**Kick-off: motor family for small CNC machines**

Our customer sells motion parts online to people who build and refit small CNC machines. It wants one brushless servo motor and eight two-phase stepper motors, 20,000 of each a year. They travel by parcel, and buyers lift them by their leads, so soldered joints must not carry that pull. All nine together may weigh 7 kg.

**Servo.** 1.1 N m at stall, 3.32 N m peak, up to 8000 rpm, and 150 N radially at the shaft's end. The stall rating holds in 40 °C air, bolted to a 250 mm square aluminium plate. The drive gives 96 V DC, 10 A continuous and 30 A peak. The face is 58 mm square, with a 40 x 2.5 mm pilot and four 5.5 mm holes on a 63 mm circle; the shaft is 11 x 23 mm. One M23 cable with four power and four signal ways leaves to the rear or either side. The drive must read the absolute angle within a turn. Connector included, stay within 170 mm behind the face and 80 mm above the axis. IP65.

**Steppers.** 200 steps a turn, up to 1000 rpm, faces to NEMA ICS 16, IP40. Drives give 24 V and 2 A a phase up to frame 17, 48 V and 2.5 A for frame 23, 72 V and 5 A for frame 34.

| Frame | Holding, N m | Radial at shaft end, N | Shaft, mm | Longest body behind face, mm | Connection |
|---|---|---|---|---|---|
| 8 | 0.018 | 10 | 4 x 6 | 32 | 4-way plug |
| 11 | 0.1 | 20 | 5 x 20 | 50 | 6 leads |
| 14 | 0.07 | 28 | 5 x 20 | 30 | 4 leads |
| 17 | 0.5 | 28 | 5 x 24 | 55 | 6-way plug |
| 17 | 0.4 | 28 | 5 x 24 | 50 | 6 leads |
| 23 (two) | 1.2 | 75 | 6.35 x 21 | 65 | 6-way plug; 6 leads |
| 34 | 4.5 | 220 | 12.7 x 35, flat | 90 | 8 leads |

Processes and suppliers are open.

The designer's answer:

## Nine faces, nine shaft loads

The brief fixes faces, pilots and shaft ends. What remains is torque inside a given square and length, and a radial load at the tip of each shaft.

- **Servo.** The bearings' middles lie 16 and 86 mm behind the face. The front one carries 150 x 109 / 70 = 234 N, the rear one 84 N. With a capacity of about 7 kN, the front 6201 lasts (7000 / 234)³ = 27,000 million turns, or 56,000 h at 8000 rpm.
- **Steppers.** The worst shaft is frame 23, where 6.35 mm meets the 8 mm journal 1.5 mm behind the face: 75 x 22.5 / 25.1 = 67 MPa. Doubled for the step, that is 134 MPa. It reverses as the shaft turns, so fatigue sets the limit: about 0.4 x 500 = 200 MPa for stainless 303.

## Choices that shape the family

| Choice | Taken | Rejected, and why |
|---|---|---|
| Stepper principle | Hybrid: toothed iron and an axial magnet | A magnet rotor needs 100 poles for 200 steps; on frame 8's 10.9 mm rotor each would be 0.34 mm wide |
| Stepper body | The stack is the outside, clamped between two bells | A tube with 1.5 mm walls leaves frame 8 a 17.3 mm stack; its slots already span 17.4 mm |
| Servo body | Closed housing with O-rings | A bare stack has 91 joints between sheets to seal |
| Servo stator | One ring with nine teeth | Separate teeth pack more copper, but leave nine joints in the bore and yoke |
| Servo rear bearing | A plate of its own | In the cover, opening the motor would disturb bearing and angle sensor |
| Angle sensor | Resolver and converter board | The rear may reach 105 °C; many optical encoders stop at 85 °C |

## Two hundred steps from fifty teeth

Each rotor has 50 teeth, and its two halves stand half a pitch apart with a magnet disc between them. Eight stator poles 45° apart are 6.25 pitches apart, so each is a quarter pitch off the last: 50 x 4 = 200 steps. Frames 11, 23, 34 and the longer 17 have two magnet discs and four toothed cups.

One pin lines up all cups. The teeth sit a quarter pitch off its hole, so a cup turned over gives the half pitch, and one die makes every sheet of a rotor.

The stack takes the length that the bells leave. In frame 14, two 8 mm bells and a 10 mm stack make 26 mm.

## Keeping 0.06 mm of air

Frames 8 and 11 run with a gap of 0.06 mm, frames 14 to 23 with 0.08 mm and frame 34 with 0.10 mm. A short spigot on each bell enters the honed stator bore. In frame 11, the spigot's clearance, the run-out and the bearing's clearance in its seat add up to (0.027 + 0.020 + 0.026) / 2 = 0.0365 mm. Spigot and bearing seat are therefore turned from the same side. A wave spring behind the rear bearing takes out the play inside both bearings.

## Servo torque, heat and volts

The bore is 27.2 mm and the stack 46 mm. At 1.1 N m the shear in the gap is 1.1 / (2π x 0.0136² x 0.046) = 21 kPa, which suits a potted motor cooled through its flange. Each phase is three coils in parallel, 0.19 ohm cold. At 9.4 A and 130 °C it loses 3 x 9.4² x 0.19 x 1.43 = 72 W.

At 8000 rpm (838 rad/s) each phase generates 1.1 x 838 / (3 x 9.4) = 32.7 V, or 80 V peak between lines, under the 96 V supply.

Six magnets in each of two rows are glued to a steel sleeve and banded with glass tape. A 5.1 g magnet pulls outward with 0.0051 x 0.0114 x 838² = 41 N. A row loads its 0.3 x 23 mm of band to 6 x 41 / 2π / 6.9 = 5.7 MPa.

The stator is 0.09 mm larger than its housing bore. Heating by 70 K takes 0.04 mm of that fit, and 0.05 mm remains, less both diameters' tolerances, which have yet to be set.

## Pieces, materials and dies

At 20,000 a year, frame 8 alone needs 640,000 rotor sheets, so progressive dies, die castings and moulds pay. Zinc would cast as well but weighs 2.5 times as much, against a 7 kg limit.

| Pieces | Material | Process |
|---|---|---|
| Stepper bells; servo flange, housing, cover, bearing plate | Aluminium A380 | Die cast, turned or bored, drilled |
| Laminations, frame 8 | Electrical steel M270-35A | Stamped, bonded, honed or ground |
| Laminations, all others | M400-50A | The same |
| Insulators: frames 8 to 14; 17 to 34; servo | PA6; PA6-GF30; PPS-GF40 | Injection moulded |
| Stepper shafts | Stainless 303 | Turned, ground |
| Servo shaft | Steel C45 | Turned, hardened under the seal, ground |
| Rotor sleeve; balance plates | 11SMnPb30; brass C360 | Turned |
| Spacers, plug housings | PA6 | Injection moulded |
| Grommets; wire bung | EPDM; silicone | Moulded |
| Resolver clamp | Galvanised DX51D | Stamped |
| Boards | FR4 | Etched |

Most machined end faces of the castings carry 0.4 mm of stock. Most cast walls have 1° of draft outside and 2° inside; the servo's housing and cover have 0.5° outside. Bearings, magnets, resolver, seals, sockets and the M23 connector are bought.

## Leads that get pulled

Flying leads pass a rubber grommet whose slit is 30% narrower than the wire. The grommet is moulded long, and the rear bell squeezes it by 10%. Dovetail flanks hold it in the bell. Plug versions have a nylon housing in the same dovetail; at its mouth the board's tab has 0.1 mm at each side, so a sideways knock soon reaches the housing.

In the servo, a silicone bung grips all eight wires under the swivelling elbow and keeps its twist off their joints. Phases run to a ring board on the stator, earth to a post on the bearing plate, and signals to the feedback board.

## Building and opening

**Steppers:** insulate and wind the stator, then add board and outlet. Press the cups on the shaft with the magnets between them, grind the rotor and magnetise it bare. Add spacer and bearings, stand the rotor in the front bell, lower the stator in a guide, then fit the rear bell and four screws.

**Servo:** shrink the potted stator and the bearing plate into the housing and pin the plate. Insert the rotor with the flange, align and clamp the resolver, then fit board, cover and connector. To open it, the connector comes off first and its contacts are released; the cover then comes off without moving the resolver.

## Verdict on each target

| Target | Verdict |
|---|---|
| 20,000 of each a year | Dies and moulds suit it; not costed |
| Faces, pilots, shaft ends | Met as drawn: servo face 58 mm, holes on 63 mm, shaft 11 x 23 mm; stepper faces 20.3 to 86 mm |
| Servo 1.1 / 3.32 N m | To be tested; estimates are 1.1 N m at 9.4 A and 3.33 N m at 30 A, so no margin |
| 8000 rpm on 96 V | To be tested; the motor itself generates an estimated 80 V |
| 40 °C air, on the plate | Not shown: the estimate of 130 °C is for equal phases, but at stall one can take two thirds of the 72 W. That phase must be worked out, then tested |
| Stepper holding torque | To be tested |
| 1000 rpm, 200 steps | Steps met; torque at speed to be tested |
| Stepper drives | Met by the motors' currents, at most 1.7, 2 and 4.2 A of 2, 2.5 and 5 A; missed by frame 23's socket, see the end |
| Radial loads | Met on shaft fatigue, 134 of about 200 MPa at worst; air gaps under load to be tested |
| Stepper lengths | Met: 28.3, 42.5, 26, 48, 43, 55 and 78 mm, of 32, 50, 30, 55, 50, 65 and 90 mm |
| Servo 170 x 80 mm | Met: 151 mm with the connector to the rear, 70.5 mm high |
| M23 cable, angle in a turn | Cable met: swivel ±165° from the rear. Angle open: the two-pole resolver is absolute, but the converter circuit isn't in the model and its protocol must be agreed for the drive |
| 7 kg | Estimated at 6.1 kg; to be weighed |
| IP65, IP40 | To be tested |
| Travel by parcel | Not shown; packing has to be designed and drop-tested |
| Pull on leads | Missed on the three plug versions, where only solder holds the socket against an outward pull; to be tested on the others. Before release, the plug housing must be changed to hold the socket |

Trade-offs I accept:

- Off its plate, the servo must be derated.
- The servo's M5 mounting bolts must be tilted in behind the flange.
- Insulator walls of 0.6 to 0.7 mm in frames 8 to 14 are too thin for glass fill. Plain PA6 ages above about 100 °C, and coils run an estimated 15 K over the case, so these cases must stay below 85 °C. I accept the walls, not the heat: frame 8 makes 2 x 0.6² x 5.4 = 3.9 W even cold, and case temperatures have to be worked out before release.
- Frame 8 leaves 2.7 mm of thread for the buyer's mounting screws before they meet the motor's own.

One I don't accept: the 6-way socket on frame 23 runs at its full 2 A, and a drive set to its 2.5 A can overheat the contacts. Before release, it must give way to a socket rated above 2.5 A at the motor's temperature. The servo's 3 A series doesn't go in as it is: with six ways its socket is 16 mm wide and 6.4 mm high, while frame 23 has a 14.8 mm tab and 5.8 mm between board and stack. Insulator, board, rear bell and plug housing have to be worked out round the new socket, and its current taken from the maker's derating curve.

Two more points on sockets stay open. Frame 8's drive can give 2 A, but its socket takes 1 A and its coils 0.6 A, so buyers must be told to set 0.6 A. The sockets of frames 8 and 17 are rated to 85 °C, own heating included; if they run hotter, they must be replaced too.

The hold on the sockets has to be worked out too. A stop in the plug housing must catch the socket's front rim and still let the plug in fully. It must also take the pull before the solder does, and on frame 23 the housing can move outward about 0.2 mm before its dovetail holds. The model still has the 2 A socket, and plug housings that don't hold their sockets against an outward pull.

design.py (build123d, millimetres) builds the pieces and their assembly, and ends with product, the parts list, where each made piece names the folder of its shop programs. Part 1 of 3:

FILE: design.py
"""A 58 mm brushless servo motor and a row of eight hybrid stepper motors, NEMA 8 to NEMA 34.

Every motor is built about its own shaft: z runs out along the shaft from the mounting face, and y is up.
"""
from collections import defaultdict
from dataclasses import dataclass, replace
from functools import cache
from math import cos, hypot, pi, radians, sin, sqrt, tan

from build123d import *


# ---------------------------------------------------------------- plane geometry
def polar(radius, angle):
    return radius * cos(radians(angle)), radius * sin(radians(angle))


def turned(point, angle):
    (x, y), (c, s) = point, polar(1, angle)
    return x * c - y * s, x * s + y * c


def pinwheel(x, y):
    """A point and its three copies at quarter turns."""
    return [(x, y), (-y, x), (-x, -y), (y, -x)]


def mirrored(points):
    return [(-x, y) for x, y in points]


def both_sides(points):
    """Closes the right half of an outline with its mirror image."""
    return [*points, *mirrored(points[::-1])]


def slope(height, angle):
    return height * tan(radians(angle))


# ---------------------------------------------------------------- sizes that all motors share
STOCK = 0.4  # on the machined faces of a die casting
DRAFT_OUT, DRAFT_IN, DRAFT_PLASTIC = 1, 2, 0.5
LEAD_IN, CAST_FILLET = 0.3, 0.6
PRESS = 0.03  # interference of the servo's honed sleeve on its ground shaft
BOND = 0.04  # play of a ring that is fixed with retaining compound
SLIP = 0.03  # clearance of a servo's spigot in its bore
PITCH = {2: 0.4, 2.5: 0.45, 3: 0.5, 4: 0.7, 8: 1}
CLEARANCE = {2: 2.2, 2.5: 2.7, 3: 3.4, 4: 4.5}
CAP_HEAD = {2: 3.8, 2.5: 4.5, 3: 5.5, 4: 7}  # ISO 4762
PAN_HEAD = {2: (4, 1.6), 2.5: (5, 2.1), 3: (5.6, 2.4)}  # ISO 7045, across and high
BASE = (Align.CENTER, Align.CENTER, Align.MIN)
TOP = (Align.CENTER, Align.CENTER, Align.MAX)
FLIP = Rot(0, 180, 0)
UP, DOWN, OUT, BACK = (0, 1, 0), (0, -1, 0), (0, 0, 1), (0, 0, -1)


@dataclass(frozen=True)
class WaveWasher:
    """A split wave spring; it is sprung into its bore and clings there."""
    name: str
    outside: float
    inside: float
    strip: float
    waves: int
    fitted: float
    free: float

    @property
    def newtons(self):
        """Its force as fitted."""
        width, mean = (self.outside - self.inside) / 2, (self.outside + self.inside) / 2
        return 200000 * width * self.strip**3 * self.waves**4 * (self.free - self.fitted) / 2.4 / mean**3


@dataclass(frozen=True)
class Bearing:
    """A deep-groove ball bearing to ISO 15. Its journal is k5 and its seat H7; both are drawn at the plain size"""
    name: str
    bore: float
    outside: float
    width: float
    inner_ring: float
    shoulder: float  # a shoulder outside this diameter touches the outer ring only
    washer: float = 0  # fitted height of the wave washer behind that ring
    wave: tuple = ()  # the washer's strip, waves and free height

    @property
    def spring(self):
        strip, waves, free = self.wave
        return WaveWasher(self.name, self.outside, self.shoulder + 0.1, strip, waves, self.washer, free)


B684 = Bearing("684", 4, 9, 4, 5.6, 7.4, 0.6, (0.12, 3, 1))
B695 = Bearing("695", 5, 13, 4, 7.6, 10.6, 0.6, (0.2, 3, 1.1))
B625 = Bearing("625", 5, 16, 5, 8.5, 12.5, 0.8, (0.25, 3, 1.4))
B608 = Bearing("608", 8, 22, 7, 12.5, 18, 1, (0.3, 3, 2))
B6202 = Bearing("6202", 15, 35, 11, 21.4, 31, 1, (0.4, 4, 2))
B6201 = Bearing("6201", 12, 32, 10, 18.4, 26)
B6000 = Bearing("6000", 10, 26, 8, 15.1, 21, 1, (0.4, 3, 2))


@dataclass(frozen=True)
class Winding:
    """The poles of a stator with their slot liners, insulators and coils. Radial sizes are taken along a pole's middle."""
    poles: int
    bore: float
    shoe: float  # radius of the pole shoe's back
    yoke: float  # radius of the yoke's inside
    neck: float  # width of a pole
    paper: float  # thickness of the slot liners
    lane: float  # left free for the winding needle, from the slot's mouth to its end
    wall: float  # of the insulator
    crown: float  # height of the end turns over the insulator's bridges
    rim: float  # height of the insulator over the stack
    peg: float  # diameter of the pegs that locate the board
    board: float  # thickness of that board
    plastic: str = "PA6"
    on_yoke: float = 0  # how far the insulator's outer wall stands out over the yoke
    flange_room: float = 0.65  # between the bore and the insulator's flanges, for a bell's spigot or the potting's mandrel
    relief: tuple = ()  # width and depth of a notch in each side of that wall, for the solder feet of a socket
    potted: bool = False  # otherwise the insulator lies close in a bell

    @property
    def half(self):
        """Half the angle from pole to pole."""
        return 180 / self.poles

    @property
    def gate_angle(self):
        """From the insulator's first pole to its gate, which a close bell leaves room for only at a corner."""
        return 0 if self.potted else self.half

    def room(self, radius):
        """Half the width that a pole has to itself at this radius."""
        return radius * tan(radians(self.half))

    def reach(self, radius):
        """Half the width that a coil may take at this radius, beside the needle's lane."""
        return self.room(radius) - self.lane / 2 / cos(radians(self.half))

    @property
    def outside(self):
        return self.yoke + self.on_yoke

    @property
    def inner(self):
        """Where a coil begins, behind the insulator's flange."""
        return max(self.shoe + self.paper, self.bore / 2 + self.flange_room + self.wall)

    @property
    def outer(self):
        """Where it ends, at the insulator's outer wall."""
        return self.outside - self.wall

    @property
    def top(self):
        """Height of a coil over the stack."""
        return self.wall + self.crown

    def turn(self, stack):
        """Length of a mean turn."""
        side = self.reach((self.inner + self.outer) / 2) - self.neck / 2 - self.paper
        return 2 * (stack + 2 * self.wall + self.neck + 2 * self.paper) + pi * (side + self.crown) / 2

    @property
    def peg_hole(self):
        return self.peg + PEG_PLAY

    @property
    def peg_radius(self):
        return self.outside / cos(radians(self.half)) - self.wall / 2 - self.peg - BOARD_INSET


BOARD_ROOM = 0.75  # at least, between the bore and a terminal board, for the rear bell's boss
PEG_PLAY = 0.2  # of a peg in the board
BOARD_INSET = 0.4  # of a terminal board's edge from the insulator's outside
GATE_FLAT = 0.45  # share of its wall that is taken off the corners of a stepper's insulator, as room for the gate's scar
LUG = 2  # how far the insulator's locating lugs enter the slots
CUFF_PLAY = 0.1  # between the end of a slot liner and the insulator's walls

# ---------------------------------------------------------------- sizes of the steppers
ROTOR_TEETH = 50
TOOTH_PITCH = 360 / ROTOR_TEETH
TOOTH_SHARE = 0.4  # of the pitch
SPIGOT = 1  # how far a bell enters the stator's bore
SPIGOT_PLAY = 0.005  # of that spigot, h6, in the honed bore, H6: it centres the rotor in the air gap
ROTOR_SETBACK = 2  # from each end of the stack: the rotor clears the spigot with the wave washer pressed flat
RELIEF = 0.5  # in front of a bearing's inner ring
BOSS_WALL = 2.5
CAVITY_PLAY = 0.15  # round the insulator's top, where the drafted cavity is narrowest
DOVETAIL = 35  # angle of the flanks that hold the lead outlet in the rear bell
SEAT_STEP = 0.2  # by which the rotor's seat is thicker than the journals, so that the cups pass these freely
INDEX_PLAY = 0.04  # of the index pin in the rotor's sheets
FRONT_PAD, REAR_PAD = (1.5, 1), (1.2, 1.1)  # inside a bell, behind a screw's pocket: beyond the head's rim, and under the head
FACE_RECESS = 0.5


@dataclass(frozen=True)
class Frame:
    """A NEMA ICS 16 frame size: face, mounting holes and pilot are that standard's."""
    size: int
    face: float
    holes: float  # side of the square of mounting holes
    pilot: tuple  # diameter, height
    front: float  # length of the front bell
    rear: float  # length of the rear bell
    floor: float  # thickness of a bell's end wall
    seat: float  # depth of the front bearing under the face
    corner: tuple  # chamfer of the bells and of the stator; on large frames the radius of ear and body
    screw: float
    sunk: float  # depth of the screws' heads
    notch: float  # width of the lead outlet
    bearing: Bearing
    winding: Winding
    collar: float  # on the shaft, between the front bearing and the rotor
    index: tuple  # diameter of the pin that lines up the rotor's teeth, and its radius from the axis
    press: float = 0.015  # interference of the rotor's honed cups on their ground seat
    sheet: float = 0.5
    teeth: int = 6  # on a pole
    air_gap: float = 0.08
    ear: float = 0  # thickness of the mounting ears; frames with ears are screwed from the front
    ear_hole: float = 0
    flute: float = 0  # radius of the flute behind each ear
    screw_at: tuple = ()
    shoulder_core: float = 0  # width over which the cavity runs on into the shoulders beside the flutes

    @property
    def mounting(self):
        return pinwheel(self.holes / 2, self.holes / 2)

    @property
    def screws(self):
        """The through screws, seen from the front."""
        return pinwheel(*self.screw_at) if self.ear else self.mounting

    @property
    def spacer(self):
        return self.front + ROTOR_SETBACK - self.seat - self.bearing.width

    @property
    def rotor_seat(self):
        return self.bearing.bore + SEAT_STEP

    @property
    def rear_seat(self):
        return self.rear - self.front + self.seat - self.bearing.washer

    @property
    def tooth_depth(self):
        return round(max(self.sheet, self.winding.bore / 40), 2)


NEMA_8 = Frame(8, 20.3, 16, (15, 1.5), 5.5, 6, 1.4, 1.5, (1.5, 1.5), 2, 1.6, 9.6, B684, Winding(8, 11, 6.2, 8.7, 1.6, 0.13, 0.9, 0.6, 1.7, 3, 0.7, 0.8, flange_room=0.5, relief=(4.2, 0.6)), 5.2, (1, 3.5), sheet=0.35, teeth=5, air_gap=0.06)
NEMA_11 = Frame(11, 28, 23, (22, 2), 6.5, 7, 1.5, 1.5, (2, 2), 2.5, 2.2, 11.4, B695, Winding(8, 16, 9, 12.3, 2.4, 0.13, 1.3, 0.7, 1.8, 3.1, 0.8, 0.8), 6.5, (2, 5), teeth=5, air_gap=0.06)
NEMA_14 = Frame(14, 35.2, 26, (22, 2), 8, 8, 1.8, 2.5, (3, 4.5), 3, 2.5, 10, B625, Winding(8, 22, 12.2, 15.6, 3.8, 0.13, 1.5, 0.7, 2.2, 3.5, 1, 0.8), 7, (2, 5.5))
NEMA_17 = Frame(17, 42.2, 31, (22, 2), 10, 10, 2, 2.5, (3.5, 5.5), 3, 2.5, 16.6, B625, Winding(8, 26, 14.4, 18.8, 4.4, 0.2, 1.7, 0.9, 3.1, 5, 1.2, 1, "PA6-GF30"), 7, (2, 7))
NEMA_23 = Frame(23, 56.4, 47.14, (38.1, 1.6), 11, 12, 2.5, 2.5, (3.5, 1.5), 3, 4, 16.6, B608, Winding(8, 38, 20.6, 25.2, 7, 0.2, 1.8, 1, 3.8, 5.8, 1.3, 1.2, "PA6-GF30"), 10, (3, 10), 0.02, ear=5, ear_hole=5, flute=4.5, screw_at=(15.5, 25))
NEMA_34 = Frame(34, 86, 69.6, (73.03, 2), 20, 15, 3, 8.5, (5, 2.5), 4, 6, 21, B6202, Winding(8, 54, 29.5, 37.5, 11, 0.25, 2.6, 1, 5.4, 7.5, 2, 1.6, "PA6-GF30"), 18, (4, 16), 0.025, air_gap=0.1, ear=8, ear_hole=6.5, flute=7, screw_at=(24, 38.5), shoulder_core=47)


@dataclass(frozen=True)
class Socket:
    """A side-entry wire-to-board socket; it takes the plug of its series."""
    name: str
    ways: int
    pitch: float
    width: float
    length: float
    height: float
    pin: float  # from the socket's back to its row of pins
    drill: float
    lip: float = 0  # of board before its mouth, for its solder pads
    feet: tuple = ()  # length and height of the solder feet that stand out behind it


JST_SH = Socket("JST SM04B-SRSS-TB socket, 4 ways, 1 A", 4, 1, 6, 4.25, 2.9, -0.3, 0, 0.8, (0.7, 0.35))
TAIL = 1.8  # of a socket's pins under its body, as clipped after soldering
JST_PH = Socket(f"JST S6B-PH-K socket, 6 ways, 2 A, its tails clipped to {TAIL}", 6, 2, 13.9, 7.6, 4.8, 1.35, 0.75)
DURACLIK_8 = Socket("Molex DuraClik 502352-0800 socket, 8 ways, 3 A, 125 C", 8, 2, 20, 9.4, 6.4, 1.2, 0, 0.6)
DURACLIK_4 = replace(DURACLIK_8, name="Molex DuraClik 502352-0400 socket, 4 ways, 3 A, 125 C", ways=4, width=12)


@dataclass(frozen=True)
class Hank:
    """Flying leads, coiled twice round and tied."""
    colours: tuple
    wire: float
    centre: tuple  # behind the face, above the shaft
    radius: float
    yaw: float  # of its plane from the shaft
    ties: tuple  # angles round the hank

    @property
    def bundle(self):
        """Radius at which the wires lie about the hank's middle line."""
        return self.wire / 2 / sin(pi / 2 / len(self.colours))


RED, BLUE, GREEN, BLACK, YELLOW, WHITE, ORANGE, BROWN = "#c4202c", "#1668b4", "#0f7060", "#18181a", "#e6b422", "#e8e8e0", "#dc6a1c", "#6a4026"
SIX_LEADS = (BLACK, YELLOW, GREEN, RED, WHITE, BLUE)


@dataclass(frozen=True)
class Stepper:
    name: str
    frame: Frame
    gap: float  # to the motor before it in the row
    stack: float
    shaft: tuple  # diameter, length from the face
    hole: float  # round the shaft
    magnets: tuple  # count, thickness, diameter: no wider than leaves the teeth under saturation
    pin: float  # length of the index pin
    screw_length: float
    outlet: tuple  # width and height of the grommet or plug housing
    torque: float  # holding, N m
    amps: float
    ohms: float
    wire: tuple  # diameter and turns of a coil
    socket: Socket = None
    hank: Hank = None
    white: bool = True  # the outlet is white, or else black
    recess: float = 0  # diameter of the shallow recess round the pilot
    flat: tuple = ()  # depth, length and angle of the flat on the shaft
    shares: str = ""  # the name of the front bell, rotor and coils, where two motors have the same

    @property
    def length(self):
        return self.frame.front + self.stack + self.frame.rear

    @property
    def ways(self):
        return self.socket.ways if self.socket else len(self.hank.colours)

    @property
    def tail(self):
        """The shaft's rear end, flush with the bearing."""
        return self.frame.rear_seat + self.frame.bearing.washer - self.length


M8 = Stepper("8", NEMA_8, 0, 16.8, (4, 6), 5.5, (1, 1.6, 10), 10, 24, (11.5, 4), 0.018, 0.6, 5.4, (0.18, 44), socket=JST_SH)
M11 = Stepper("11", NEMA_11, 0.5, 29, (5, 20), 6.5, (2, 1.5, 14), 20, 37, (14, 2.5), 0.1, 0.95, 2.3, (0.3, 32), hank=Hank(SIX_LEADS, 1.1, (36, 41), 15.5, -20, (175, 310)))
M14 = Stepper("14", NEMA_14, 0.5, 10, (5, 20), 7, (1, 1, 16), 6, 20, (12, 1), 0.07, 0.8, 3.5, (0.25, 64), hank=Hank((BLACK, GREEN, RED, BLUE), 1.3, (30, 45.5), 16, 0, (165, 340)))
M17L = Stepper("17 long", NEMA_17, 0.5, 28, (5, 24), 9.5, (2, 2, 20), 20, 40, (18.5, 5.5), 0.5, 1.7, 1.8, (0.4, 42), socket=JST_PH, recess=30)
M17S = Stepper("17 short", NEMA_17, 0.5, 23, (5, 24), 7, (1, 2, 24), 18, 35, (18.5, 1), 0.4, 1.2, 2.7, (0.35, 54), hank=Hank(SIX_LEADS, 1.1, (45, 44), 15.5, -20, (175, 310)), white=False, recess=33)
M23P = Stepper("23 plug", NEMA_23, 0.5, 32, (6.35, 21), 10.5, (2, 2, 28), 28, 45, (30, 5), 1.2, 2, 1.9, (0.45, 45), socket=JST_PH, shares="23")
M23L = replace(M23P, name="23 leads", outlet=(18.5, 1.5), socket=None, hank=Hank(SIX_LEADS, 1.5, (47.5, 62.5), 19, -4, (105, 315)), white=False)
M34 = Stepper("34", NEMA_34, 2, 43, (12.7, 35), 31, (2, 2.5, 44), 35, 65, (24, 2), 4.5, 4.2, 0.72, (0.8, 40), hank=Hank((RED, YELLOW, BLUE, BLACK, WHITE, ORANGE, BROWN, GREEN), 1.8, (85, 70), 23, 62, (105, 345)), white=False, flat=(1, 28, 45))
STEPPERS = (M8, M11, M14, M17L, M17S, M23P, M23L, M34)
STEPPER_RPM = 1000

# ---------------------------------------------------------------- sizes of the servo
SERVO_AT, SERVO_YAW = (-105, -42), -18
SERVO_FACE, SERVO_CORNERS, SERVO_LENGTH = 58, 74, 130
SERVO_PILOT, SERVO_HOLE_CIRCLE, SERVO_HOLE = (40, 2.5), 63, 5.5  # IEC 60072 flange
SERVO_SHAFT, SERVO_CENTRE = (11, 23), (4, 10, 6.7)  # IEC 60072 shaft end; DIN 332-D centre: thread, depth, mouth
SERVO_TORQUE, SERVO_PEAK, SERVO_RPM = 1.1, 3.32, 8000
DRAFT_LONG = 0.5

FLANGE = 6.5
FLANGE_SCREWS, FLANGE_NOTCH, FLANGE_SUNK = pinwheel(24.5, 11), 8.4, 4.5
RECESS, SEAL = 32, (12, 28, 7)
SEAL_Z = -2.5
FRONT_BEARING_Z = -11  # its front face
CIRCLIP = (33.7, 1.3, 1.2)  # DIN 472 for a 32 bore: groove, its width, the ring's thickness
FLANGE_BOSS, FLANGE_BOSS_Z = 38, -24
FRONT_SPIGOT, FRONT_SPIGOT_Z = 44, -12.5
CORD_LEAD_IN = 0.6  # of a bore that an O-ring enters
CORD, CORD_GROOVE = 1.5, (1.15, 2.1)  # O-rings: cord; depth and width of the groove

HOUSING_Z = -97  # its rear face
BARREL, WAIST, WAIST_Z = 57.8, 54, -22  # over the corners; the waist takes the heads of the mounting bolts, M5 x 16, which are tilted in
RIB, REAR_RIB, REAR_RIB_Z = 30, 36, -67
STATOR, STATOR_Z, SERVO_STACK, SERVO_SHEET = 52, -30.5, 46, 0.5
STATOR_GROOVE = 2  # along the stator's back, over the first pole: it clocks the sheets and the stack
SHRINK = 0.09  # of the housing on the stator; 0.04 of it goes when the motor is hot
END_TURN_BORE, END_TURN_Z = 50, -23
POTTING, POTTING_COVER, POTTING_GRAMS = 49.6, 0.7, 23  # its diameter, its skin over the front insulator, its mass
REAR_SPIGOT, PLATE_Z, PLATE = 54, -88, 4
PLATE_SHRINK, PLATE_PIN = 0.07, (2, 6)  # the bearing plate is shrunk in against its shoulder, and pinned from below
SEAT_CLOSURE = 0.015  # the floating bearing's seat is bored so much over size, as that shrink fit closes it
PLATE_PIN_PLAY = 0.2  # in the plate's drilled hole; retaining compound for 200 C fills it, holds the pin and seals it
SERVO_WINDING = Winding(9, 27.2, 14.5, 22.2, 5.1, 0.2, 1.6, 0.9, 3.1, 5, 1.2, 1.6, "PPS-GF40", 0.7, flange_room=0.2, potted=True)
SLOT_MOUTH = 2.2
SERVO_WIRE = (0.5, 57)  # three coils to a phase, in parallel: 0.19 ohm; when warm, 1.1 N m at 9.4 A with 75 W of loss, and 3.33 N m at 30 A

COVER_PLAY = 0.3  # between the cover's spigot and the bearing plate
COVER_INSIDE, COVER_FLOOR, COVER_LUG = 49.2, 2.5, 6
COVER_RIB = (6.6, 25.5)  # inside, under the connector's screws: diameter, height of its axis
COVER_SCREWS, COVER_FLUTE = [(x, y) for x in (25.6, -25.6) for y in (15, -15)], 6.4
PAD_Y, CONNECTOR_Z, WIRE_HOLE = 28.5, -111, 15

SLEEVE, MAGNET_THICK, BAND, SERVO_POLES, MAGNET_ARC = 20, 2.8, 0.3, 6, 54
BALANCE_PLATE = (25, 2.5)
ROTOR_SEAT, COLLAR = 16, 18
REAR_BEARING_Z, PLATE_BOSS = -82, 31
RESOLVER, RESOLVER_BODY, RESOLVER_ROTOR, RESOLVER_BORE = 36.83, 33, 20, 8  # size 15
RESOLVER_Z, RESOLVER_RIM, RESOLVER_LENGTH = -96, 7, 16
RESOLVER_PROUD = 0.1  # of its rim over the posts, so that the clamp bears on it
RESOLVER_RING, POST, POST_RADIUS, POST_ANGLES, EARTH_ANGLE = 40.6, 5.2, 21, (5, 175, 270), 45
WINDOW = (14, 20.6)  # for the wires in the bearing plate: width, lower edge
CLAMP_SHEET, CLAMP_HOLE, STANDOFF = 1, 33.4, 12
STAR_BOARD = (49.6, 32.6)
FEEDBACK_BOARD, FEEDBACK_FLAT, FEEDBACK_THICK = 47, 13, 1.6

BASE_SQUARE, BASE_FOOT, BASE_HEIGHT, BASE_HOLES = 25.5, 2.5, 11, 19.8  # M23 flange
NECK, NECK_HEIGHT = 24.6, 14.5
SWIVEL = 330  # of the elbow on its base
ELBOW, ELBOW_AXIS, ELBOW_REACH = 26, 29.5, 22
NOSE, NOSE_REACH = 23, 40  # M23 x 1
CONNECTOR_BORE, INSERT_AT, CRIMP = 20, (20, 30), 3
POWER_PINS, SIGNAL_PINS = [(-5.5, 1), (-2.2, 4.8), (2.2, 4.8), (5.5, 1)], [(-4.5, -3.5), (-1.6, -5.5), (1.6, -5.5), (4.5, -3.5)]

STATOR_END = STATOR_Z - SERVO_STACK
CLAMP_Z = RESOLVER_Z - RESOLVER_RIM
POST_Z = CLAMP_Z + RESOLVER_PROUD
PLATE_PIN_Z = PLATE_Z - PLATE / 2
STAR_Z = STATOR_END - SERVO_WINDING.rim
FEEDBACK_Z = CLAMP_Z - CLAMP_SHEET - STANDOFF
POSTS = [polar(POST_RADIUS, angle) for angle in POST_ANGLES]
EARTH_POST = polar(POST_RADIUS, EARTH_ANGLE)
ALL_POSTS = [*POSTS, EARTH_POST]
SERVO_MOUNTING = pinwheel(*polar(SERVO_HOLE_CIRCLE / 2, 45))
BASE_SCREWS = pinwheel(BASE_HOLES / 2, BASE_HOLES / 2)


# ---------------------------------------------------------------- helpers
def outline(points, plane=Plane.XY):
    with BuildSketch(plane) as sketch:
        with BuildLine():
            Polyline(*points, close=True)
        make_face()
    return sketch.sketch


def section(points):
    """Half a section through the z axis, from (diameter, z) points, to be revolved."""
    return outline([(d / 2, z) for d, z in points], Plane.XZ)


def level(z):
    return Plane.XY.offset(z)


def lead_in(d, z, way, inside=False, size=LEAD_IN):
    """The chamfered mouth of a diameter that begins at z and runs on toward way."""
    return [(d + (2 if inside else -2) * size, z), (d, z + way * size)]


def ring(outside, inside, length, chamfer_by=0):
    with BuildPart() as part:
        Cylinder(outside / 2, length, align=BASE)
        Hole(inside / 2)
        if chamfer_by:
            chamfer(part.edges().filter_by(GeomType.CIRCLE), chamfer_by)
    return part.part


def tapped_hole(size, depth, spare):
    """A blind hole down from z = 0: the thread to its depth, and the tap drill some spare pitches further."""
    drill, deep = size - PITCH[size], depth + spare * PITCH[size]
    return [(0, 0), (size, 0), (size, -depth), (drill, -depth), (drill, -deep), (0, -deep - slope(drill / 2, 20))]


# ---------------------------------------------------------------- bought parts that all motors use
@cache
def make_inner_ring(b):
    return ring(b.inner_ring, b.bore, b.width, 0.15)


@cache
def make_outer_ring(b):
    """With the balls and both shields, which stand back from the faces."""
    with BuildPart() as part:
        Cylinder(b.outside / 2, b.width, align=BASE)
        chamfer(part.edges().filter_by(GeomType.CIRCLE), 0.15)
        Hole(b.inner_ring / 2 + 0.05)
        with Locations((0, 0, 0), (0, 0, b.width)):
            Cylinder(b.shoulder / 2 - 0.2, 0.6, mode=Mode.SUBTRACT)
    return part.part


@cache
def make_wave_washer(s):
    """Drawn at the fitted height."""
    inner, outer, rise, step = s.inside / 2, s.outside / 2, s.fitted - s.strip, 60 / s.waves
    with BuildPart() as part:
        for crest in range(2 * s.waves):
            height = rise * (crest % 2)
            ends = [outline([(inner, z), (outer, z), (outer, z + s.strip), (inner, z + s.strip)], Plane.XZ.rotated((0, 0, (3 * crest + k - 0.5) * step))) for k, z in enumerate((height, height, rise / 2, rise - height))]
            loft(ends, ruled=True)
        with Locations(Rot(0, 0, 1.5 * step)):
            Box(s.outside, s.outside / 20, 3 * s.fitted, align=(Align.MIN, Align.CENTER, Align.CENTER), mode=Mode.SUBTRACT)
    return part.part


@cache
def make_cap_screw(size, length):
    """ISO 4762."""
    with BuildPart() as part:
        Cylinder(CAP_HEAD[size] / 2, size, align=BASE)
        chamfer(part.edges().sort_by(Axis.Z)[-1], size / 12)
        Cylinder(size / 2, length, align=TOP)
        chamfer(part.edges().sort_by(Axis.Z)[0], size * 0.12)
        with BuildSketch(level(size)):
            RegularPolygon({2: 1.5, 2.5: 2, 3: 2.5, 4: 3}[size] / 2, 6, major_radius=False)
        extrude(amount=-0.55 * size, mode=Mode.SUBTRACT)
    return part.part


@cache
def make_pan_screw(size, length):
    """ISO 7045."""
    across, high = PAN_HEAD[size]
    with BuildPart() as part:
        Cylinder(across / 2, high, align=BASE)
        fillet(part.edges().sort_by(Axis.Z)[-1], high / 2)
        Cylinder(size / 2, length, align=TOP)
        chamfer(part.edges().sort_by(Axis.Z)[0], size * 0.12)
        with BuildSketch(level(high)):
            Rectangle(size, size / 4)
            Rectangle(size / 4, size)
        extrude(amount=-0.6 * high, mode=Mode.SUBTRACT)
    return part.part


@cache
def make_dowel(d, length):
    """ISO 2338."""
    with BuildPart() as part:
        Cylinder(d / 2, length, align=BASE)
        chamfer(part.edges().filter_by(GeomType.CIRCLE), d / 10)
    return part.part


# ---------------------------------------------------------------- slot liners, insulators and coils
def yoke_polygon(w, radius, plane=Plane.XY):
    """The polygon with a side across each pole; the first pole points up."""
    return outline([polar(radius / cos(radians(w.half)), 90 + w.half * (2 * k + 1)) for k in range(w.poles)], plane)


def pole_angles(w):
    return [2 * w.half * k for k in range(w.poles)]


def peg_places(w):
    return [polar(w.peg_radius, 90 + w.half + angle) for angle in pole_angles(w)]


def round_slot(w, half):
    """Carries a line from the first pole's side through the yoke's corner on to the next pole."""
    return [*half, *(turned(p, -2 * w.half) for p in mirrored(half[-2::-1]))]


@cache
def make_slot_liner(w, stack):
    """Lines the slot to the right of the first pole, about the middle of the stack; its cuffs lap the insulators' bridges."""
    tip = w.reach(w.shoe)
    back, front = (round_slot(w, [(tip, w.shoe + t), (w.neck / 2 + t, w.shoe + t), (w.neck / 2 + t, w.yoke - t), (w.room(w.yoke - t), w.yoke - t)]) for t in (0, w.paper))
    with BuildPart() as part:
        extrude(outline([*back, *front[::-1]]), amount=stack / 2 + w.wall - CUFF_PLAY, both=True)
    return part.part


@cache
def make_insulator(w):
    """Stands on the stack's end at z = 0, its gate up, with a bridge on each pole and a lug in the corner of each lined slot."""
    post, high, flange = min(w.peg / 2 + 0.2, w.lane / 2), w.rim - w.wall, w.inner - w.wall
    with BuildSketch(level(w.wall)) as corner:  # the post under a peg fills the corner of the outer wall, between two coils
        with Locations(peg_places(w)[-1]):
            Circle(post)
            Rectangle(2 * post, 3 * w.peg + BOARD_INSET, align=(Align.CENTER, Align.MIN), rotation=-w.half)
        add(yoke_polygon(w, w.outside - w.wall / 2), mode=Mode.INTERSECT)
    with BuildSketch(level(w.wall)) as lug:
        add(corner.sketch_local)
        add(yoke_polygon(w, w.yoke - w.paper), mode=Mode.INTERSECT)
    with BuildPart() as pole:
        with Locations((0, flange)):
            Box(w.neck, w.outside - flange, w.wall, align=(Align.CENTER, Align.MIN, Align.MIN))
        extrude(outline(both_sides([(w.reach(y), y) for y in (flange, w.inner)]), level(w.wall)), amount=high, dir=(0, 0, 1), taper=DRAFT_PLASTIC)
    with BuildPart() as pillar:
        extrude(corner.sketch, amount=high)
        extrude(lug.sketch, amount=-w.wall - LUG, taper=DRAFT_PLASTIC)
        with Locations((*peg_places(w)[-1], w.rim)):
            Cylinder(w.peg / 2, w.board + 0.1, align=BASE)
    with BuildSketch(level(w.wall)) as outer_wall:
        add(yoke_polygon(w, w.outside), rotation=w.gate_angle)
        if not w.potted:
            chamfer(outer_wall.vertices(), GATE_FLAT * w.wall / sin(radians(w.half)))
    with BuildPart() as part:
        extrude(outer_wall.sketch, amount=high, taper=DRAFT_PLASTIC)
        extrude(yoke_polygon(w, w.outer, level(w.wall)).rotate(Axis.Z, w.gate_angle), amount=high, taper=-DRAFT_PLASTIC, mode=Mode.SUBTRACT)
        with PolarLocations(0, w.poles, start_angle=w.gate_angle):
            add(pole.part)
            add(pillar.part)
        if w.relief:
            with Locations((0, 0, w.rim)):
                with PolarLocations(w.outside - w.wall / 2, w.poles, start_angle=90 + w.gate_angle):
                    Box(2 * w.wall, *w.relief, align=TOP, mode=Mode.SUBTRACT)
    return part.part


@cache
def make_coil(w, stack, beyond=0):
    """The wire on the first pole, about the middle of the stack; it thickens outward as far as the needle's lane allows.
    Carried on beyond its two ends, it is the room that the potting leaves between the insulator's walls."""
    across, along = w.neck + 2 * w.paper, stack + 2 * w.wall
    with BuildPart() as part:
        with BuildSketch(Plane.XZ.offset(beyond - w.inner)):
            RectangleRounded(2 * w.reach(w.outside), along + 2 * w.crown, w.crown)
        extrude(amount=w.inner - w.outer - 2 * beyond)
        extrude(outline(both_sides([(w.reach(y), y) for y in (w.bore / 2, w.outside)])), amount=along, both=True, mode=Mode.INTERSECT)
        Box(across, 2 * w.outside, along, mode=Mode.SUBTRACT)
    return part.part


# ---------------------------------------------------------------- pieces of the steppers
def body_outline(f, chamfer_by, plane=Plane.XY):
    """The square of a frame, with chamfered corners, or fluted behind the mounting ears."""
    with BuildSketch(plane) as sketch:
        Rectangle(f.face, f.face)
        if f.ear:
            with Locations(*pinwheel(f.holes / 2 - f.flute + f.face / 2, f.holes / 2 - f.flute + f.face / 2)):
                RectangleRounded(f.face, f.face, f.flute, mode=Mode.SUBTRACT)
            fillet([v for v in sketch.vertices() if max(abs(v.X), abs(v.Y)) > f.face / 2 - 0.01], f.corner[1])
        else:
            chamfer(sketch.vertices(), chamfer_by)
    return sketch.sketch


def tooth_slot(radius, depth, angle):
    """The gap between two teeth whose tips lie on this radius; a negative depth cuts inward."""
    half = pi * radius / ROTOR_TEETH * (1 - TOOTH_SHARE)
    mouth = radius - depth
    return [turned(p, angle) for p in ((mouth, -half), (radius + depth, -half), (radius + depth, half), (mouth, half))]


def coil_slot(w, tip):
    """The slot to the right of the first pole; tip is half the width of a pole shoe."""
    half = [(tip, sqrt((w.bore / 2 - 1) ** 2 - tip**2)), (tip, w.shoe), (w.neck / 2, w.shoe), (w.neck / 2, w.yoke)]
    return [*half, (w.room(w.yoke), w.yoke), *(turned(p, -2 * w.half) for p in mirrored(half[::-1]))]


def stator_slots(f):
    """The coil slots and the gaps between the poles' teeth."""
    w = f.winding
    tip = w.bore / 2 * sin(radians((f.teeth - 1 + TOOTH_SHARE) * TOOTH_PITCH / 2))
    coils = [[turned(p, angle) for p in coil_slot(w, tip)] for angle in pole_angles(w)]
    gaps = [tooth_slot(w.bore / 2, f.tooth_depth, angle + (k - f.teeth / 2) * TOOTH_PITCH) for angle in pole_angles(w) for k in range(1, f.teeth)]
    return coils, gaps


def rotor_radius(f):
    return f.winding.bore / 2 - f.air_gap


def rotor_slots(f):
    """The teeth stand a quarter of a pitch off the index hole, so that a cup which is turned over stands half a pitch from the others."""
    return [tooth_slot(rotor_radius(f), -f.tooth_depth, (k + 0.25) * TOOTH_PITCH) for k in range(ROTOR_TEETH)]


@cache
def make_stator_lamination(f):
    coils, gaps = stator_slots(f)
    with BuildPart() as part:
        with BuildSketch():
            add(body_outline(f, f.corner[1]))
            Circle(f.winding.bore / 2, mode=Mode.SUBTRACT)
            add([outline(slot) for slot in coils + gaps], mode=Mode.SUBTRACT)
            with Locations(*f.screws):
                Circle(CLEARANCE[f.screw] / 2, mode=Mode.SUBTRACT)
        extrude(amount=f.sheet)
    return part.part


@cache
def make_rotor_lamination(f):
    with BuildPart() as part:
        with BuildSketch():
            Circle(rotor_radius(f))
            Circle((f.rotor_seat - f.press) / 2, mode=Mode.SUBTRACT)
            with Locations((0, f.index[1])):
                Circle((f.index[0] + INDEX_PLAY) / 2, mode=Mode.SUBTRACT)
            add([outline(slot) for slot in rotor_slots(f)], mode=Mode.SUBTRACT)
        extrude(amount=f.sheet)
    return part.part


def bell_bore(f, length, seat, hole, top):
    """(diameter, z) along a bell's finished bore, from the spigot's end to the outside."""
    b, end = f.bearing, -length - SPIGOT
    relief = [(b.shoulder, -seat), (b.shoulder, RELIEF - seat), (hole, RELIEF - seat)] if hole < b.shoulder else [(hole, -seat)]
    mouth = max(end, -seat - b.width - 2) if split_boss(f) else end
    return [(b.outside + 2 * LEAD_IN, mouth), (b.outside, mouth + LEAD_IN), (b.outside, -seat), *relief, (hole, top)]


def split_boss(f):
    """Large bells have the bearing's boss and the spigot as two rings."""
    return f.winding.bore - f.bearing.outside > 6 * BOSS_WALL


def bell_cavity(f, length, seat, hole, screws):
    """The room for the end turns, round the spigot and the bearing's boss."""
    w = f.winding
    joint, floor, inside = -length - STOCK, -f.floor, w.yoke + CAVITY_PLAY + slope(w.rim + STOCK, DRAFT_IN)
    with BuildPart() as part:
        with BuildSketch(level(joint)):
            add(yoke_polygon(w, inside))
            if f.shoulder_core:
                with PolarLocations(0, 2, angular_range=180):
                    Rectangle(2 * inside, f.shoulder_core)
                with Locations(*screws):
                    Rectangle(2 * f.screw + 1, 2 * f.screw + 1, mode=Mode.SUBTRACT)
                add(yoke_polygon(w, inside))
        extrude(amount=floor - joint, dir=(0, 0, 1), taper=DRAFT_IN)
        add(bell_bosses(f, length, seat, hole), mode=Mode.SUBTRACT)
        fillet(part.edges().group_by(Axis.Z)[-1], CAST_FILLET)
        if f.shoulder_core:
            with BuildSketch(level(joint)):  # cored leads for the screws' holes
                with Locations(*screws):
                    Circle((f.screw - 1) / 2)
            extrude(amount=2.5 * f.screw, taper=DRAFT_IN)
    return part.solids()


def bell_bosses(f, length, seat, hole):
    end, floor, spigot = -length - SPIGOT - STOCK, -f.floor, f.winding.bore + STOCK
    grow = 2 * slope(floor - end, DRAFT_IN)
    with BuildPart() as part:
        if split_boss(f):
            inside, boss, mouth = f.winding.bore - 2 * BOSS_WALL, f.bearing.outside + 2 * BOSS_WALL, bell_bore(f, length, seat, hole, 0)[0][1] - STOCK
            revolve(section([(inside, end), (spigot, end), (spigot + grow, floor), (inside - grow, floor)]), Axis.Z)
            revolve(section([(0, mouth), (boss, mouth), (boss + grow, floor), (0, floor)]), Axis.Z)
        else:
            revolve(section([(0, end), (spigot, end), (spigot + grow, floor), (0, floor)]), Axis.Z)
    return part.solids()


def cored_waist(hole, seat):
    """The hole round the shaft as cast, where the two halves of the die meet."""
    return hole - 2 * STOCK - 2 * slope(seat, DRAFT_IN)


def bell_casting(f, length, seat, hole, screws):
    """What front and rear bell have in common as cast. The outer face lies at z = 0, under its stock."""
    end, core = -length - SPIGOT - STOCK, f.bearing.outside - 2 * STOCK
    with BuildPart() as part:
        extrude(body_outline(f, f.corner[0], level(STOCK)), amount=length + 2 * STOCK, dir=(0, 0, -1), taper=DRAFT_OUT)
        add(bell_bosses(f, length, seat, hole))
        add(bell_cavity(f, length, seat, hole, screws), mode=Mode.SUBTRACT)
        pocket = [(core, end), (core - 2 * slope(-seat - end, DRAFT_IN), -seat - STOCK), (hole - 2 * STOCK, -seat - STOCK), (cored_waist(hole, seat), STOCK)]
        revolve(section([(0, end), *pocket, (0, STOCK)]), Axis.Z, mode=Mode.SUBTRACT)
    return part.part


def head_pocket(f, place, toward):
    """The cored pocket for a screw's head; it runs out of the bell's side toward the angles given."""
    across = CAP_HEAD[f.screw] + 0.8
    with BuildPart() as part:
        with BuildSketch(level(-f.sunk)):
            with Locations(place):
                Circle(across / 2)
                for angle in toward:
                    Rectangle(across, across, align=(Align.MIN, Align.CENTER), rotation=angle)
                if len(toward) > 1:
                    Rectangle(across, across, align=Align.MIN, rotation=toward[0])
        extrude(amount=f.sunk + STOCK, taper=-DRAFT_IN)
    return part.part


def head_pads(f, beside, under):
    """They keep a wall between the screws' pockets and the cavity, on the frames where the two come near."""
    if hypot(*f.screws[0]) - CAP_HEAD[f.screw] / 2 >= f.winding.yoke + 1.5:
        return []
    with BuildPart() as part:
        with BuildSketch(level(-f.floor)):
            with Locations(*f.screws):
                Circle(CAP_HEAD[f.screw] / 2 + beside)
            add(body_outline(f, f.corner[0]).scale(0.95), mode=Mode.INTERSECT)
        extrude(amount=f.floor - f.sunk - under, taper=DRAFT_IN)
    return part.solids()


def front_cores(m):
    """What the die's face half forms in a front bell: mounting holes and notches for the screws, or the recess round the pilot."""
    f = m.frame
    if f.ear:
        with BuildPart() as pins:
            with BuildSketch(level(STOCK)):
                with Locations(*f.mounting):
                    Circle(f.ear_hole / 2 - STOCK)
            extrude(amount=-f.ear - STOCK, taper=DRAFT_IN)
        return [*pins.solids(), *(head_pocket(f, place, [90 * (k + 1)]) for k, place in enumerate(f.screws))]
    if m.recess:
        with BuildPart() as part:
            inside = f.pilot[0] + 2 * STOCK
            revolve(section([(inside, STOCK), (inside + 0.4, -FACE_RECESS), (m.recess - 0.4, -FACE_RECESS), (m.recess + 0.4, STOCK)]), Axis.Z)
        return [part.part]
    return []


def rear_cores(f):
    """Pockets for the heads of screws that go in from the rear; on the smallest frames they are open to the corner."""
    open_corner = (f.face - f.holes - CAP_HEAD[f.screw]) / 2 < 1
    return [] if f.ear else [head_pocket(f, place, [90 * k, 90 * (k + 1)] if open_corner else []) for k, place in enumerate(f.screws)]


def front_bell_casting(m):
    f = m.frame
    pilot, top = f.pilot[0] + 2 * STOCK, f.pilot[1] + STOCK
    waist = cored_waist(m.hole, f.seat)
    with BuildPart() as part:
        if f.ear:
            with BuildSketch(level(STOCK)):
                RectangleRounded(f.face, f.face, f.corner[0])
            extrude(amount=-f.ear - STOCK, taper=DRAFT_OUT)
            extrude(yoke_polygon(f.winding, f.winding.yoke + 1, level(-f.ear)), amount=f.ear + STOCK, dir=(0, 0, 1), taper=DRAFT_IN, mode=Mode.SUBTRACT)
        add(bell_casting(f, f.front, f.seat, m.hole, f.screws))
        if f.ear:
            for pad in head_pads(f, *FRONT_PAD):
                add(pad)
        revolve(section([(waist, STOCK), (pilot, STOCK), (pilot - 2 * slope(top, DRAFT_IN), top), (waist + 2 * slope(top, DRAFT_IN), top)]), Axis.Z)
        for core in front_cores(m):
            add(core, mode=Mode.SUBTRACT)
    return part.part


def outlet_notch(f, play=0):
    """The right half of the dovetail that holds the lead outlet."""
    inside = f.winding.yoke + CAVITY_PLAY
    return [(f.notch / 2 + slope(f.face / 2 - inside, DOVETAIL) - play, inside), (f.notch / 2 - play, f.face / 2)]


def rear_hole(f):
    return f.bearing.inner_ring


def rear_bell_casting(f):
    (inner, _), (outer, top) = outlet_notch(f)
    joint = -f.rear - STOCK
    with BuildPart() as part:
        add(bell_casting(f, f.rear, f.rear_seat, rear_hole(f), mirrored(f.screws)))
        if not f.ear:
            for pad in head_pads(f, *REAR_PAD):
                add(pad)
        notch = both_sides([(inner, min(f.winding.yoke - CAST_FILLET, sqrt(2) * f.winding.yoke - inner) - 0.3), *outlet_notch(f), (outer, top + 1)])
        extrude(outline(notch, level(-f.floor)), amount=-f.floor - joint, dir=(0, 0, -1), taper=-DRAFT_IN, mode=Mode.SUBTRACT)
        for core in rear_cores(f):
            add(core, mode=Mode.SUBTRACT)
    return part.part


def joint_face(f, length):
    """(diameter, z) over a bell's face toward the stator, from the spigot's end outward."""
    spigot, end = f.winding.bore - SPIGOT_PLAY, -length - SPIGOT
    return [(spigot - 2 * LEAD_IN, end), (spigot, end + LEAD_IN), (spigot, -length)]


def bell_tolerances(f, length, seat):
    """The bell seats on its joint face, and its spigot runs true to the bearing's seat."""
    *_, (d, root) = joint_face(f, length)
    return {"datums": [[0, -f.face / 2 + 0.6, root], [0, -f.bearing.outside / 2, -seat - f.bearing.width / 2]],
            "features": [{"at": [0, -d / 2, root - SPIGOT / 3], "size": "h6", "position": 0.02}]}


def bell_inside_cut(f, length, seat, hole, top):
    bore, far = bell_bore(f, length, seat, hole, top), 2 * f.face
    end, between = -length - SPIGOT, f.winding.bore - 3 * BOSS_WALL
    step = [(between, end), (between, bore[0][1])] if bore[0][1] > end else []
    return section([(0, end - 1), (far, end - 1), (far, -length), *joint_face(f, length)[::-1], *step, *bore, (hole, top + 1), (0, top + 1)])


def pilot_profile(pilot):
    d, top = pilot
    return [(d - 2 * LEAD_IN, top), (d, top - LEAD_IN), (d, 0)]


def front_recess(m):
    """(diameter, z) of the bore's mouth; the largest frame shows its bearing through a recess as wide as the bearing."""
    f, top = m.frame, m.frame.pilot[1]
    if m.hole < f.bearing.shoulder:
        return [(m.hole + 2 * LEAD_IN, top), (m.hole, top - LEAD_IN)]
    return [(f.bearing.outside + 2 * LEAD_IN, top), (f.bearing.outside, top - LEAD_IN), (f.bearing.outside, 2 - f.seat), (m.hole, 2 - f.seat)]


@cache
def make_front_bell(m):
    f, far, top = m.frame, 2 * m.frame.face, m.frame.pilot[1]
    with BuildPart() as part:
        add(front_bell_casting(m))
        revolve(bell_inside_cut(f, f.front, f.seat, m.hole, top), Axis.Z, mode=Mode.SUBTRACT)
        mouth = front_recess(m)
        revolve(section([(0, top + 1), (far, top + 1), (far, 0), *pilot_profile(f.pilot)[::-1], *mouth, (0, mouth[-1][1])]), Axis.Z, mode=Mode.SUBTRACT)
        with Locations(*f.mounting):
            Hole((f.ear_hole or f.screw) / 2)
        if f.ear:
            with Locations(*f.screws):
                Hole(CLEARANCE[f.screw] / 2)
    return part.part


@cache
def make_rear_bell(f):
    with BuildPart() as part:
        add(rear_bell_casting(f))
        revolve(bell_inside_cut(f, f.rear, f.rear_seat, rear_hole(f), 0), Axis.Z, mode=Mode.SUBTRACT)
        Box(2 * f.face, 2 * f.face, 1, align=BASE, mode=Mode.SUBTRACT)
        with Locations(*mirrored(f.screws)):
            Hole((f.screw if f.ear else CLEARANCE[f.screw]) / 2)
    return part.part


def shaft_step(m):
    """Where a thinner output end meets the journals: just in front of the bearing."""
    return 1 - m.frame.seat


def centre_hole(d):
    """Mouth diameter of the 60 degree centre hole in a shaft's end."""
    return round(0.3 * d, 1)


def shaft_front(m):
    """(diameter, z) from the output end to the collar."""
    f, (d, tip) = m.frame, m.shaft
    journal, collar = f.bearing.bore, -f.seat - f.bearing.width
    step = [(d, shaft_step(m)), *lead_in(journal, shaft_step(m), -1)] if d < journal else []
    return [*lead_in(d, tip, -1), *step, (journal, collar), (f.collar, collar)]


def seat_start(m):
    """Where the rotor's seat begins, just in front of the rear bearing's journal."""
    return m.tail + m.frame.bearing.width + RELIEF


def shaft_rear(m):
    """(diameter, z) from the rear end to the collar, on which the first cup stops."""
    f = m.frame
    journal, collar = f.bearing.bore, -f.front - ROTOR_SETBACK
    return [*lead_in(journal, m.tail, 1), (journal, seat_start(m)), (f.rotor_seat, seat_start(m) + LEAD_IN), (f.rotor_seat, collar), (f.collar, collar)]


@cache
def make_shaft(m):
    d, tip = m.shaft
    mouth = centre_hole(d)
    deep = slope(mouth / 2, 60)
    with BuildPart() as part:
        revolve(section([(0, tip - deep), (mouth, tip), *shaft_front(m), *shaft_rear(m)[::-1], (mouth, m.tail), (0, m.tail + deep)]), Axis.Z)
        if m.flat:
            depth, length, angle = m.flat
            with Locations(Rot(0, 0, angle) * Pos(0, d / 2, tip)):
                Box(d, 2 * depth, length, align=TOP, mode=Mode.SUBTRACT)
    return part.part


@cache
def make_spacer(f):
    """Between the rotor and the rear bearing's inner ring."""
    bore, outside, lean = f.rotor_seat + 0.1, f.bearing.inner_ring + 0.4, 2 * slope(f.spacer, DRAFT_PLASTIC)
    with BuildPart() as part:
        revolve(section([(bore + lean, 0), (outside, 0), (outside - lean, f.spacer), (bore, f.spacer)]), Axis.Z)
    return part.part


@cache
def make_magnet(m):
    f, (_, thick, outside) = m.frame, m.magnets
    with BuildPart() as part:
        add(ring(outside, f.rotor_seat + 0.2, thick))
        with Locations((0, f.index[1])):
            Hole(f.index[0] / 2 + 0.1)
    return part.part


def tab_width(m):
    return m.frame.notch - 1.8


def socket_back(m):
    return m.frame.winding.yoke + 0.3


def board_top(m):
    """A socket's tab runs out through the housing; a board with leads ends against the grommet."""
    return socket_back(m) + m.socket.length + m.socket.lip if m.socket else m.frame.winding.yoke + CAVITY_PLAY - 0.1


def board_inside(w):
    return max(w.inner - w.wall + 0.1, w.bore / 2 + BOARD_ROOM)


def board_outline(m):
    """Lies on the insulator over the top pole and part of each neighbour, with a tab into the outlet."""
    w, tab = m.frame.winding, tab_width(m) / 2
    inner, edge = board_inside(w), w.yoke - BOARD_INSET
    corner = w.room(edge)
    root = (tab, edge - max(tab - corner, 0))
    return both_sides([(tab, board_top(m)), root, *([(corner, edge)] if corner > tab else []), *(turned((-0.2 * w.yoke, y), -45) for y in (edge, inner)), (w.room(inner), inner)])


def board_pegs(w):
    return [peg_places(w)[0], peg_places(w)[-1]]


LAND_EDGE, LAND_GAP = 0.55, 0.45  # from copper to the board's edge, and from land to land


def land_pitch(m):
    w = m.frame.winding
    between_pegs = 2 * board_pegs(w)[1][0] - w.peg_hole - 0.7 + LAND_GAP
    return m.socket.pitch if m.socket else min(tab_width(m) - 1, between_pegs) / m.ways

def land_length(m):
    """Of a land for a coil's end; a lead's is twice as long."""
    w = m.frame.winding
    return (w.yoke - board_inside(w) - 2 * LAND_EDGE - 0.1) / 3


def lands(m, y):
    return [((k - (m.ways - 1) / 2) * land_pitch(m), y) for k in range(m.ways)]


def coil_lands(m):
    """On the board's rear face only, so that bare laminate faces the end turns."""
    return lands(m, board_inside(m.frame.winding) + LAND_EDGE + land_length(m) / 2)


def lead_lands(m):
    """The socket's pins, or the lands of the flying leads."""
    return lands(m, socket_back(m) + m.socket.pin if m.socket else board_top(m) - LAND_EDGE - land_length(m))


@cache
def make_terminal_board(m):
    w = m.frame.winding
    with BuildPart() as part:
        extrude(outline(board_outline(m)), amount=w.board, dir=(0, 0, 1))
        with Locations(*board_pegs(w)):
            Hole(w.peg_hole / 2)
        if m.socket and m.socket.drill:
            with Locations(*lead_lands(m)):
                Hole(m.socket.drill / 2)
    return part.part


OUTLET_WALL, OUTLET_PLAY = 1.2, 0.1  # of a plug housing, and round the socket and board in it
LEAD_GRIP = 0.3  # share of a lead's diameter by which the grommet's slit is narrower
GROMMET_SQUEEZE = 0.1  # share of the grommet's length that the rear bell presses out of it, to clamp the leads


def outlet_way(m, run_on=0):
    """The slit for the leads, or the room for socket, board and clipped tails; it may run on toward the axis."""
    f, w = m.frame, m.frame.winding
    start, end, behind, tab = w.yoke - run_on, f.face / 2 + m.outlet[1], -w.rim - w.board, tab_width(m) / 2
    across = lambda half, z0, z1, y: outline(both_sides([(half, z0), (half, z1)]), Plane.XZ.offset(-y))
    with BuildPart() as part:
        if m.socket:
            front = m.socket.height - w.rim + OUTLET_PLAY if w.rim - m.socket.height > 0.8 else 0  # a thinner wall before the socket is left out
            extrude(across(tab + OUTLET_PLAY, behind - OUTLET_PLAY, front, end), amount=end - start, dir=DOWN, taper=-DRAFT_PLASTIC)
            if m.socket.drill:
                roof = lead_lands(m)[0][1] + 1.2
                extrude(across(m.socket.width / 2 - 0.8, -w.rim - TAIL - 0.3, behind, roof), amount=roof - start, dir=DOWN, taper=-DRAFT_PLASTIC)
        else:
            wire = m.hank.wire
            half, slit = lead_lands(m)[-1][0] + wire / 2, wire * (1 - LEAD_GRIP)
            extrude(across(half, behind - (wire + slit) / 2, behind - (wire - slit) / 2, end), amount=end - start, dir=DOWN)
    return part.part


def outlet_material(m):
    return "PA6" if m.socket else "rubber EPDM"


def outlet_block(m):
    """The outlet without its way: it fills the rear bell's notch. z = 0 is the stack's rear face."""
    f = m.frame
    (width, height), top, depth = m.outlet, f.face / 2, f.rear - f.floor
    slot = tab_width(m) / 2 + OUTLET_PLAY
    with BuildPart() as part:
        profile = outline(both_sides([*outlet_notch(f, 0.05), (width / 2, top), (width / 2, top + height)]))
        extrude(profile, amount=depth if m.socket else depth / (1 - GROMMET_SQUEEZE), dir=BACK, taper=DRAFT_PLASTIC)
        if m.socket:
            with Locations((0, top + height / 2)):
                Box(width, height, OUTLET_WALL, align=BASE)
        if width / 2 - slot > 4:
            with BuildSketch(level(-depth)):
                with Locations(*both_sides([((width / 2 + slot) / 2, top + height / 2)])):
                    Rectangle(width / 2 - slot - 2.4, height - 2.4)
            extrude(amount=depth - 0.4, taper=DRAFT_PLASTIC, mode=Mode.SUBTRACT)
    return part.part


@cache
def make_outlet(m):
    """The grommet, drawn as moulded, or the housing that shuts the motor round its socket."""
    with BuildPart() as part:
        add(outlet_block(m))
        add(outlet_way(m), mode=Mode.SUBTRACT)
    return part.part


@cache
def make_socket(s):
    """Stands on the board at z = 0, with its back at y = 0 and its mouth toward +y."""
    with BuildPart() as part:
        Box(s.width, s.length, s.height, align=(Align.CENTER, Align.MIN, Align.MIN))
        with Locations((0, s.length, s.height / 2)):
            Box(s.width - 1.2, 1.3 * s.length, s.height - 1.2, mode=Mode.SUBTRACT)
        with Locations((0, s.length / 2, s.height / 2)):
            with GridLocations(s.pitch, 0, s.ways, 1):
                Box(s.pitch / 4, 0.6 * s.length, s.pitch / 4)
        if s.drill:
            with Locations((0, s.pin, 0)):
                with GridLocations(s.pitch, 0, s.ways, 1):
                    Box(0.5, 0.5, TAIL, align=TOP)
        if s.feet:
            with GridLocations(s.pitch, 0, s.ways, 1):
                Box(s.pitch / 4, *s.feet, align=(Align.CENTER, Align.MAX, Align.MIN))
    return part.part


TIE_WIDTH, TIE_STRAP, TIE_HEAD = 2.5, 0.9, (4.5, 4.5, 4)


@cache
def make_tie(hank):
    """A cable tie drawn up round the bundle, its tail cut off."""
    grip = hank.bundle + hank.wire / 2
    with BuildPart() as part:
        Cylinder(grip + TIE_STRAP, TIE_WIDTH)
        with Locations((grip + TIE_HEAD[0] / 2 + TIE_STRAP / 3, 0)):
            Box(*TIE_HEAD)
        fillet(part.edges().filter_by(GeomType.LINE).group_by(Axis.X)[-1], 0.8)
        Hole(grip)
    return part.part


# ---------------------------------------------------------------- pieces of the servo
def cord_groove(d, middle):
    depth, width = CORD_GROOVE
    return [(d - 2 * depth, middle - width / 2), (d + 2, middle - width / 2), (d + 2, middle + width / 2), (d - 2 * depth, middle + width / 2)]


def cross(across, width, radius, plane):
    """The four ribs of the body, whose backs are its flats."""
    with BuildSketch(plane) as sketch:
        RectangleRounded(across, width, radius)
        RectangleRounded(width, across, radius)
    return sketch.sketch


FRONT_CORD_Z = (FRONT_SPIGOT_Z - FLANGE) / 2
REAR_CORD_Z = (PLATE_Z - PLATE - COVER_PLAY + HOUSING_Z) / 2
CIRCLIP_Z = FRONT_BEARING_Z - B6201.width
# Turned contours as (diameter, z), each from the end at which it is cut
FLANGE_BACK = [(FRONT_SPIGOT - SLIP - 2, FRONT_SPIGOT_Z), *lead_in(FRONT_SPIGOT - SLIP, FRONT_SPIGOT_Z, 1), (FRONT_SPIGOT - SLIP, -FLANGE)]
FLANGE_SEAT = [*lead_in(B6201.outside, FLANGE_BOSS_Z, 1, True), (B6201.outside, FRONT_BEARING_Z), (B6201.shoulder, FRONT_BEARING_Z), (B6201.shoulder, SEAL_Z - SEAL[2])]
FLANGE_RECESS = [*lead_in(RECESS, SERVO_PILOT[1], -1, True), (RECESS, SEAL_Z), *lead_in(SEAL[1], SEAL_Z, -1, True), (SEAL[1], SEAL_Z - SEAL[2])]
HOUSING_BORE = [*lead_in(REAR_SPIGOT, HOUSING_Z, 1, True, CORD_LEAD_IN), (REAR_SPIGOT, PLATE_Z), (STATOR, PLATE_Z), (STATOR, STATOR_Z), (END_TURN_BORE, STATOR_Z), (END_TURN_BORE, END_TURN_Z), (FRONT_SPIGOT, END_TURN_Z), (FRONT_SPIGOT, -FLANGE)]
COVER_END = PLATE_Z - PLATE - COVER_PLAY
COVER_SPIGOT = [*lead_in(REAR_SPIGOT - SLIP, COVER_END, -1), (REAR_SPIGOT - SLIP, HOUSING_Z)]
WASHER_Z = REAR_BEARING_Z - B6000.width - B6000.washer
FLOATING_SEAT = B6000.outside + SEAT_CLOSURE
PLATE_SEAT = [*lead_in(FLOATING_SEAT, REAR_BEARING_Z, -1, True), (FLOATING_SEAT, WASHER_Z), (B6000.shoulder, WASHER_Z), (B6000.shoulder, WASHER_Z - 2)]
PLATE_RIM = [*lead_in(REAR_SPIGOT + PLATE_SHRINK, PLATE_Z, -1), (REAR_SPIGOT + PLATE_SHRINK, PLATE_Z - PLATE)]
RESOLVER_SEAT = [*lead_in(RESOLVER + SLIP, POST_Z, 1, True), (RESOLVER + SLIP, RESOLVER_Z), (RESOLVER_BODY, RESOLVER_Z)]
SHAFT_FRONT = [*lead_in(SERVO_SHAFT[0], SERVO_SHAFT[1], -1), (SERVO_SHAFT[0], 0), *lead_in(B6201.bore, 0, -1), (B6201.bore, CIRCLIP_Z), (COLLAR, CIRCLIP_Z)]
SHAFT_END = RESOLVER_Z - RESOLVER_LENGTH - 1
COLLAR_Z = STATOR_Z + BALANCE_PLATE[1]
RESOLVER_JOURNAL = RESOLVER_BORE - BOND
SHAFT_REAR = [*lead_in(RESOLVER_JOURNAL, SHAFT_END, 1), (RESOLVER_JOURNAL, RESOLVER_Z), *lead_in(B6000.bore, RESOLVER_Z, 1), (B6000.bore, REAR_BEARING_Z), *lead_in(ROTOR_SEAT, REAR_BEARING_Z, 1), (ROTOR_SEAT, COLLAR_Z), (COLLAR, COLLAR_Z)]
FLANGE_THREAD, COVER_THREAD, POST_THREAD = 10.5, 8, 6.5  # depths
PAD_THREAD, PAD_SPARE = 4.3, 1.6  # the connector's screws lie outside its O-ring, so their holes are blind
FAR = 100
ON_UNDERSIDE = Pos(0, -SERVO_FACE / 2, PLATE_PIN_Z) * Rot(-90, 0, 0)  # z into the housing, along the plate's pin
PIN_SUNK, PIN_HOLE = 0.1, 7  # under the flat; depth of its hole from there


def flange_cores():
    with BuildPart() as part:
        with BuildSketch(level(-FLANGE_SUNK)):
            for k, place in enumerate(FLANGE_SCREWS):
                with Locations(place):
                    Circle(FLANGE_NOTCH / 2 - 0.1)
                    Rectangle(FLANGE_NOTCH, FLANGE_NOTCH - 0.2, align=(Align.MIN, Align.CENTER), rotation=90 * k)
        extrude(amount=FLANGE_SUNK + STOCK, taper=-DRAFT_IN)
        revolve(section([(0, STOCK), (RECESS - 1, STOCK), (RECESS - 1.3, SEAL_Z + STOCK), (SEAL[1] - 1, SEAL_Z + STOCK), (SEAL[1] - 1.5, SEAL_Z - SEAL[2] + STOCK), (0, SEAL_Z - SEAL[2] + STOCK)]), Axis.Z)
    return part.solids()


def flange_casting():
    (pilot, top), back, end = SERVO_PILOT, -FLANGE - STOCK, FLANGE_BOSS_Z - STOCK
    with BuildPart() as part:
        with BuildSketch(level(STOCK)):
            Rectangle(SERVO_FACE, SERVO_FACE)
            Circle(SERVO_CORNERS / 2, mode=Mode.INTERSECT)
        extrude(amount=back - STOCK, taper=DRAFT_OUT)
        revolve(section([(RECESS - 1, STOCK), (pilot + 1, STOCK), (pilot + 0.8, top + STOCK), (RECESS - 0.8, top + STOCK)]), Axis.Z)
        revolve(section([(0, back), (FRONT_SPIGOT + 1, back), (FRONT_SPIGOT + 0.6, FRONT_SPIGOT_Z - STOCK), (FLANGE_BOSS + 0.6, FRONT_SPIGOT_Z - STOCK), (FLANGE_BOSS, end), (0, end)]), Axis.Z)
        revolve(section([(0, end), (B6201.outside - 0.6, end), (B6201.outside - 1.5, FRONT_BEARING_Z - STOCK), (B6201.shoulder - 0.8, FRONT_BEARING_Z - STOCK), (B6201.shoulder - 1, SEAL_Z - SEAL[2] + STOCK), (0, SEAL_Z - SEAL[2] + STOCK)]), Axis.Z, mode=Mode.SUBTRACT)
        add(flange_cores(), mode=Mode.SUBTRACT)
    return part.part
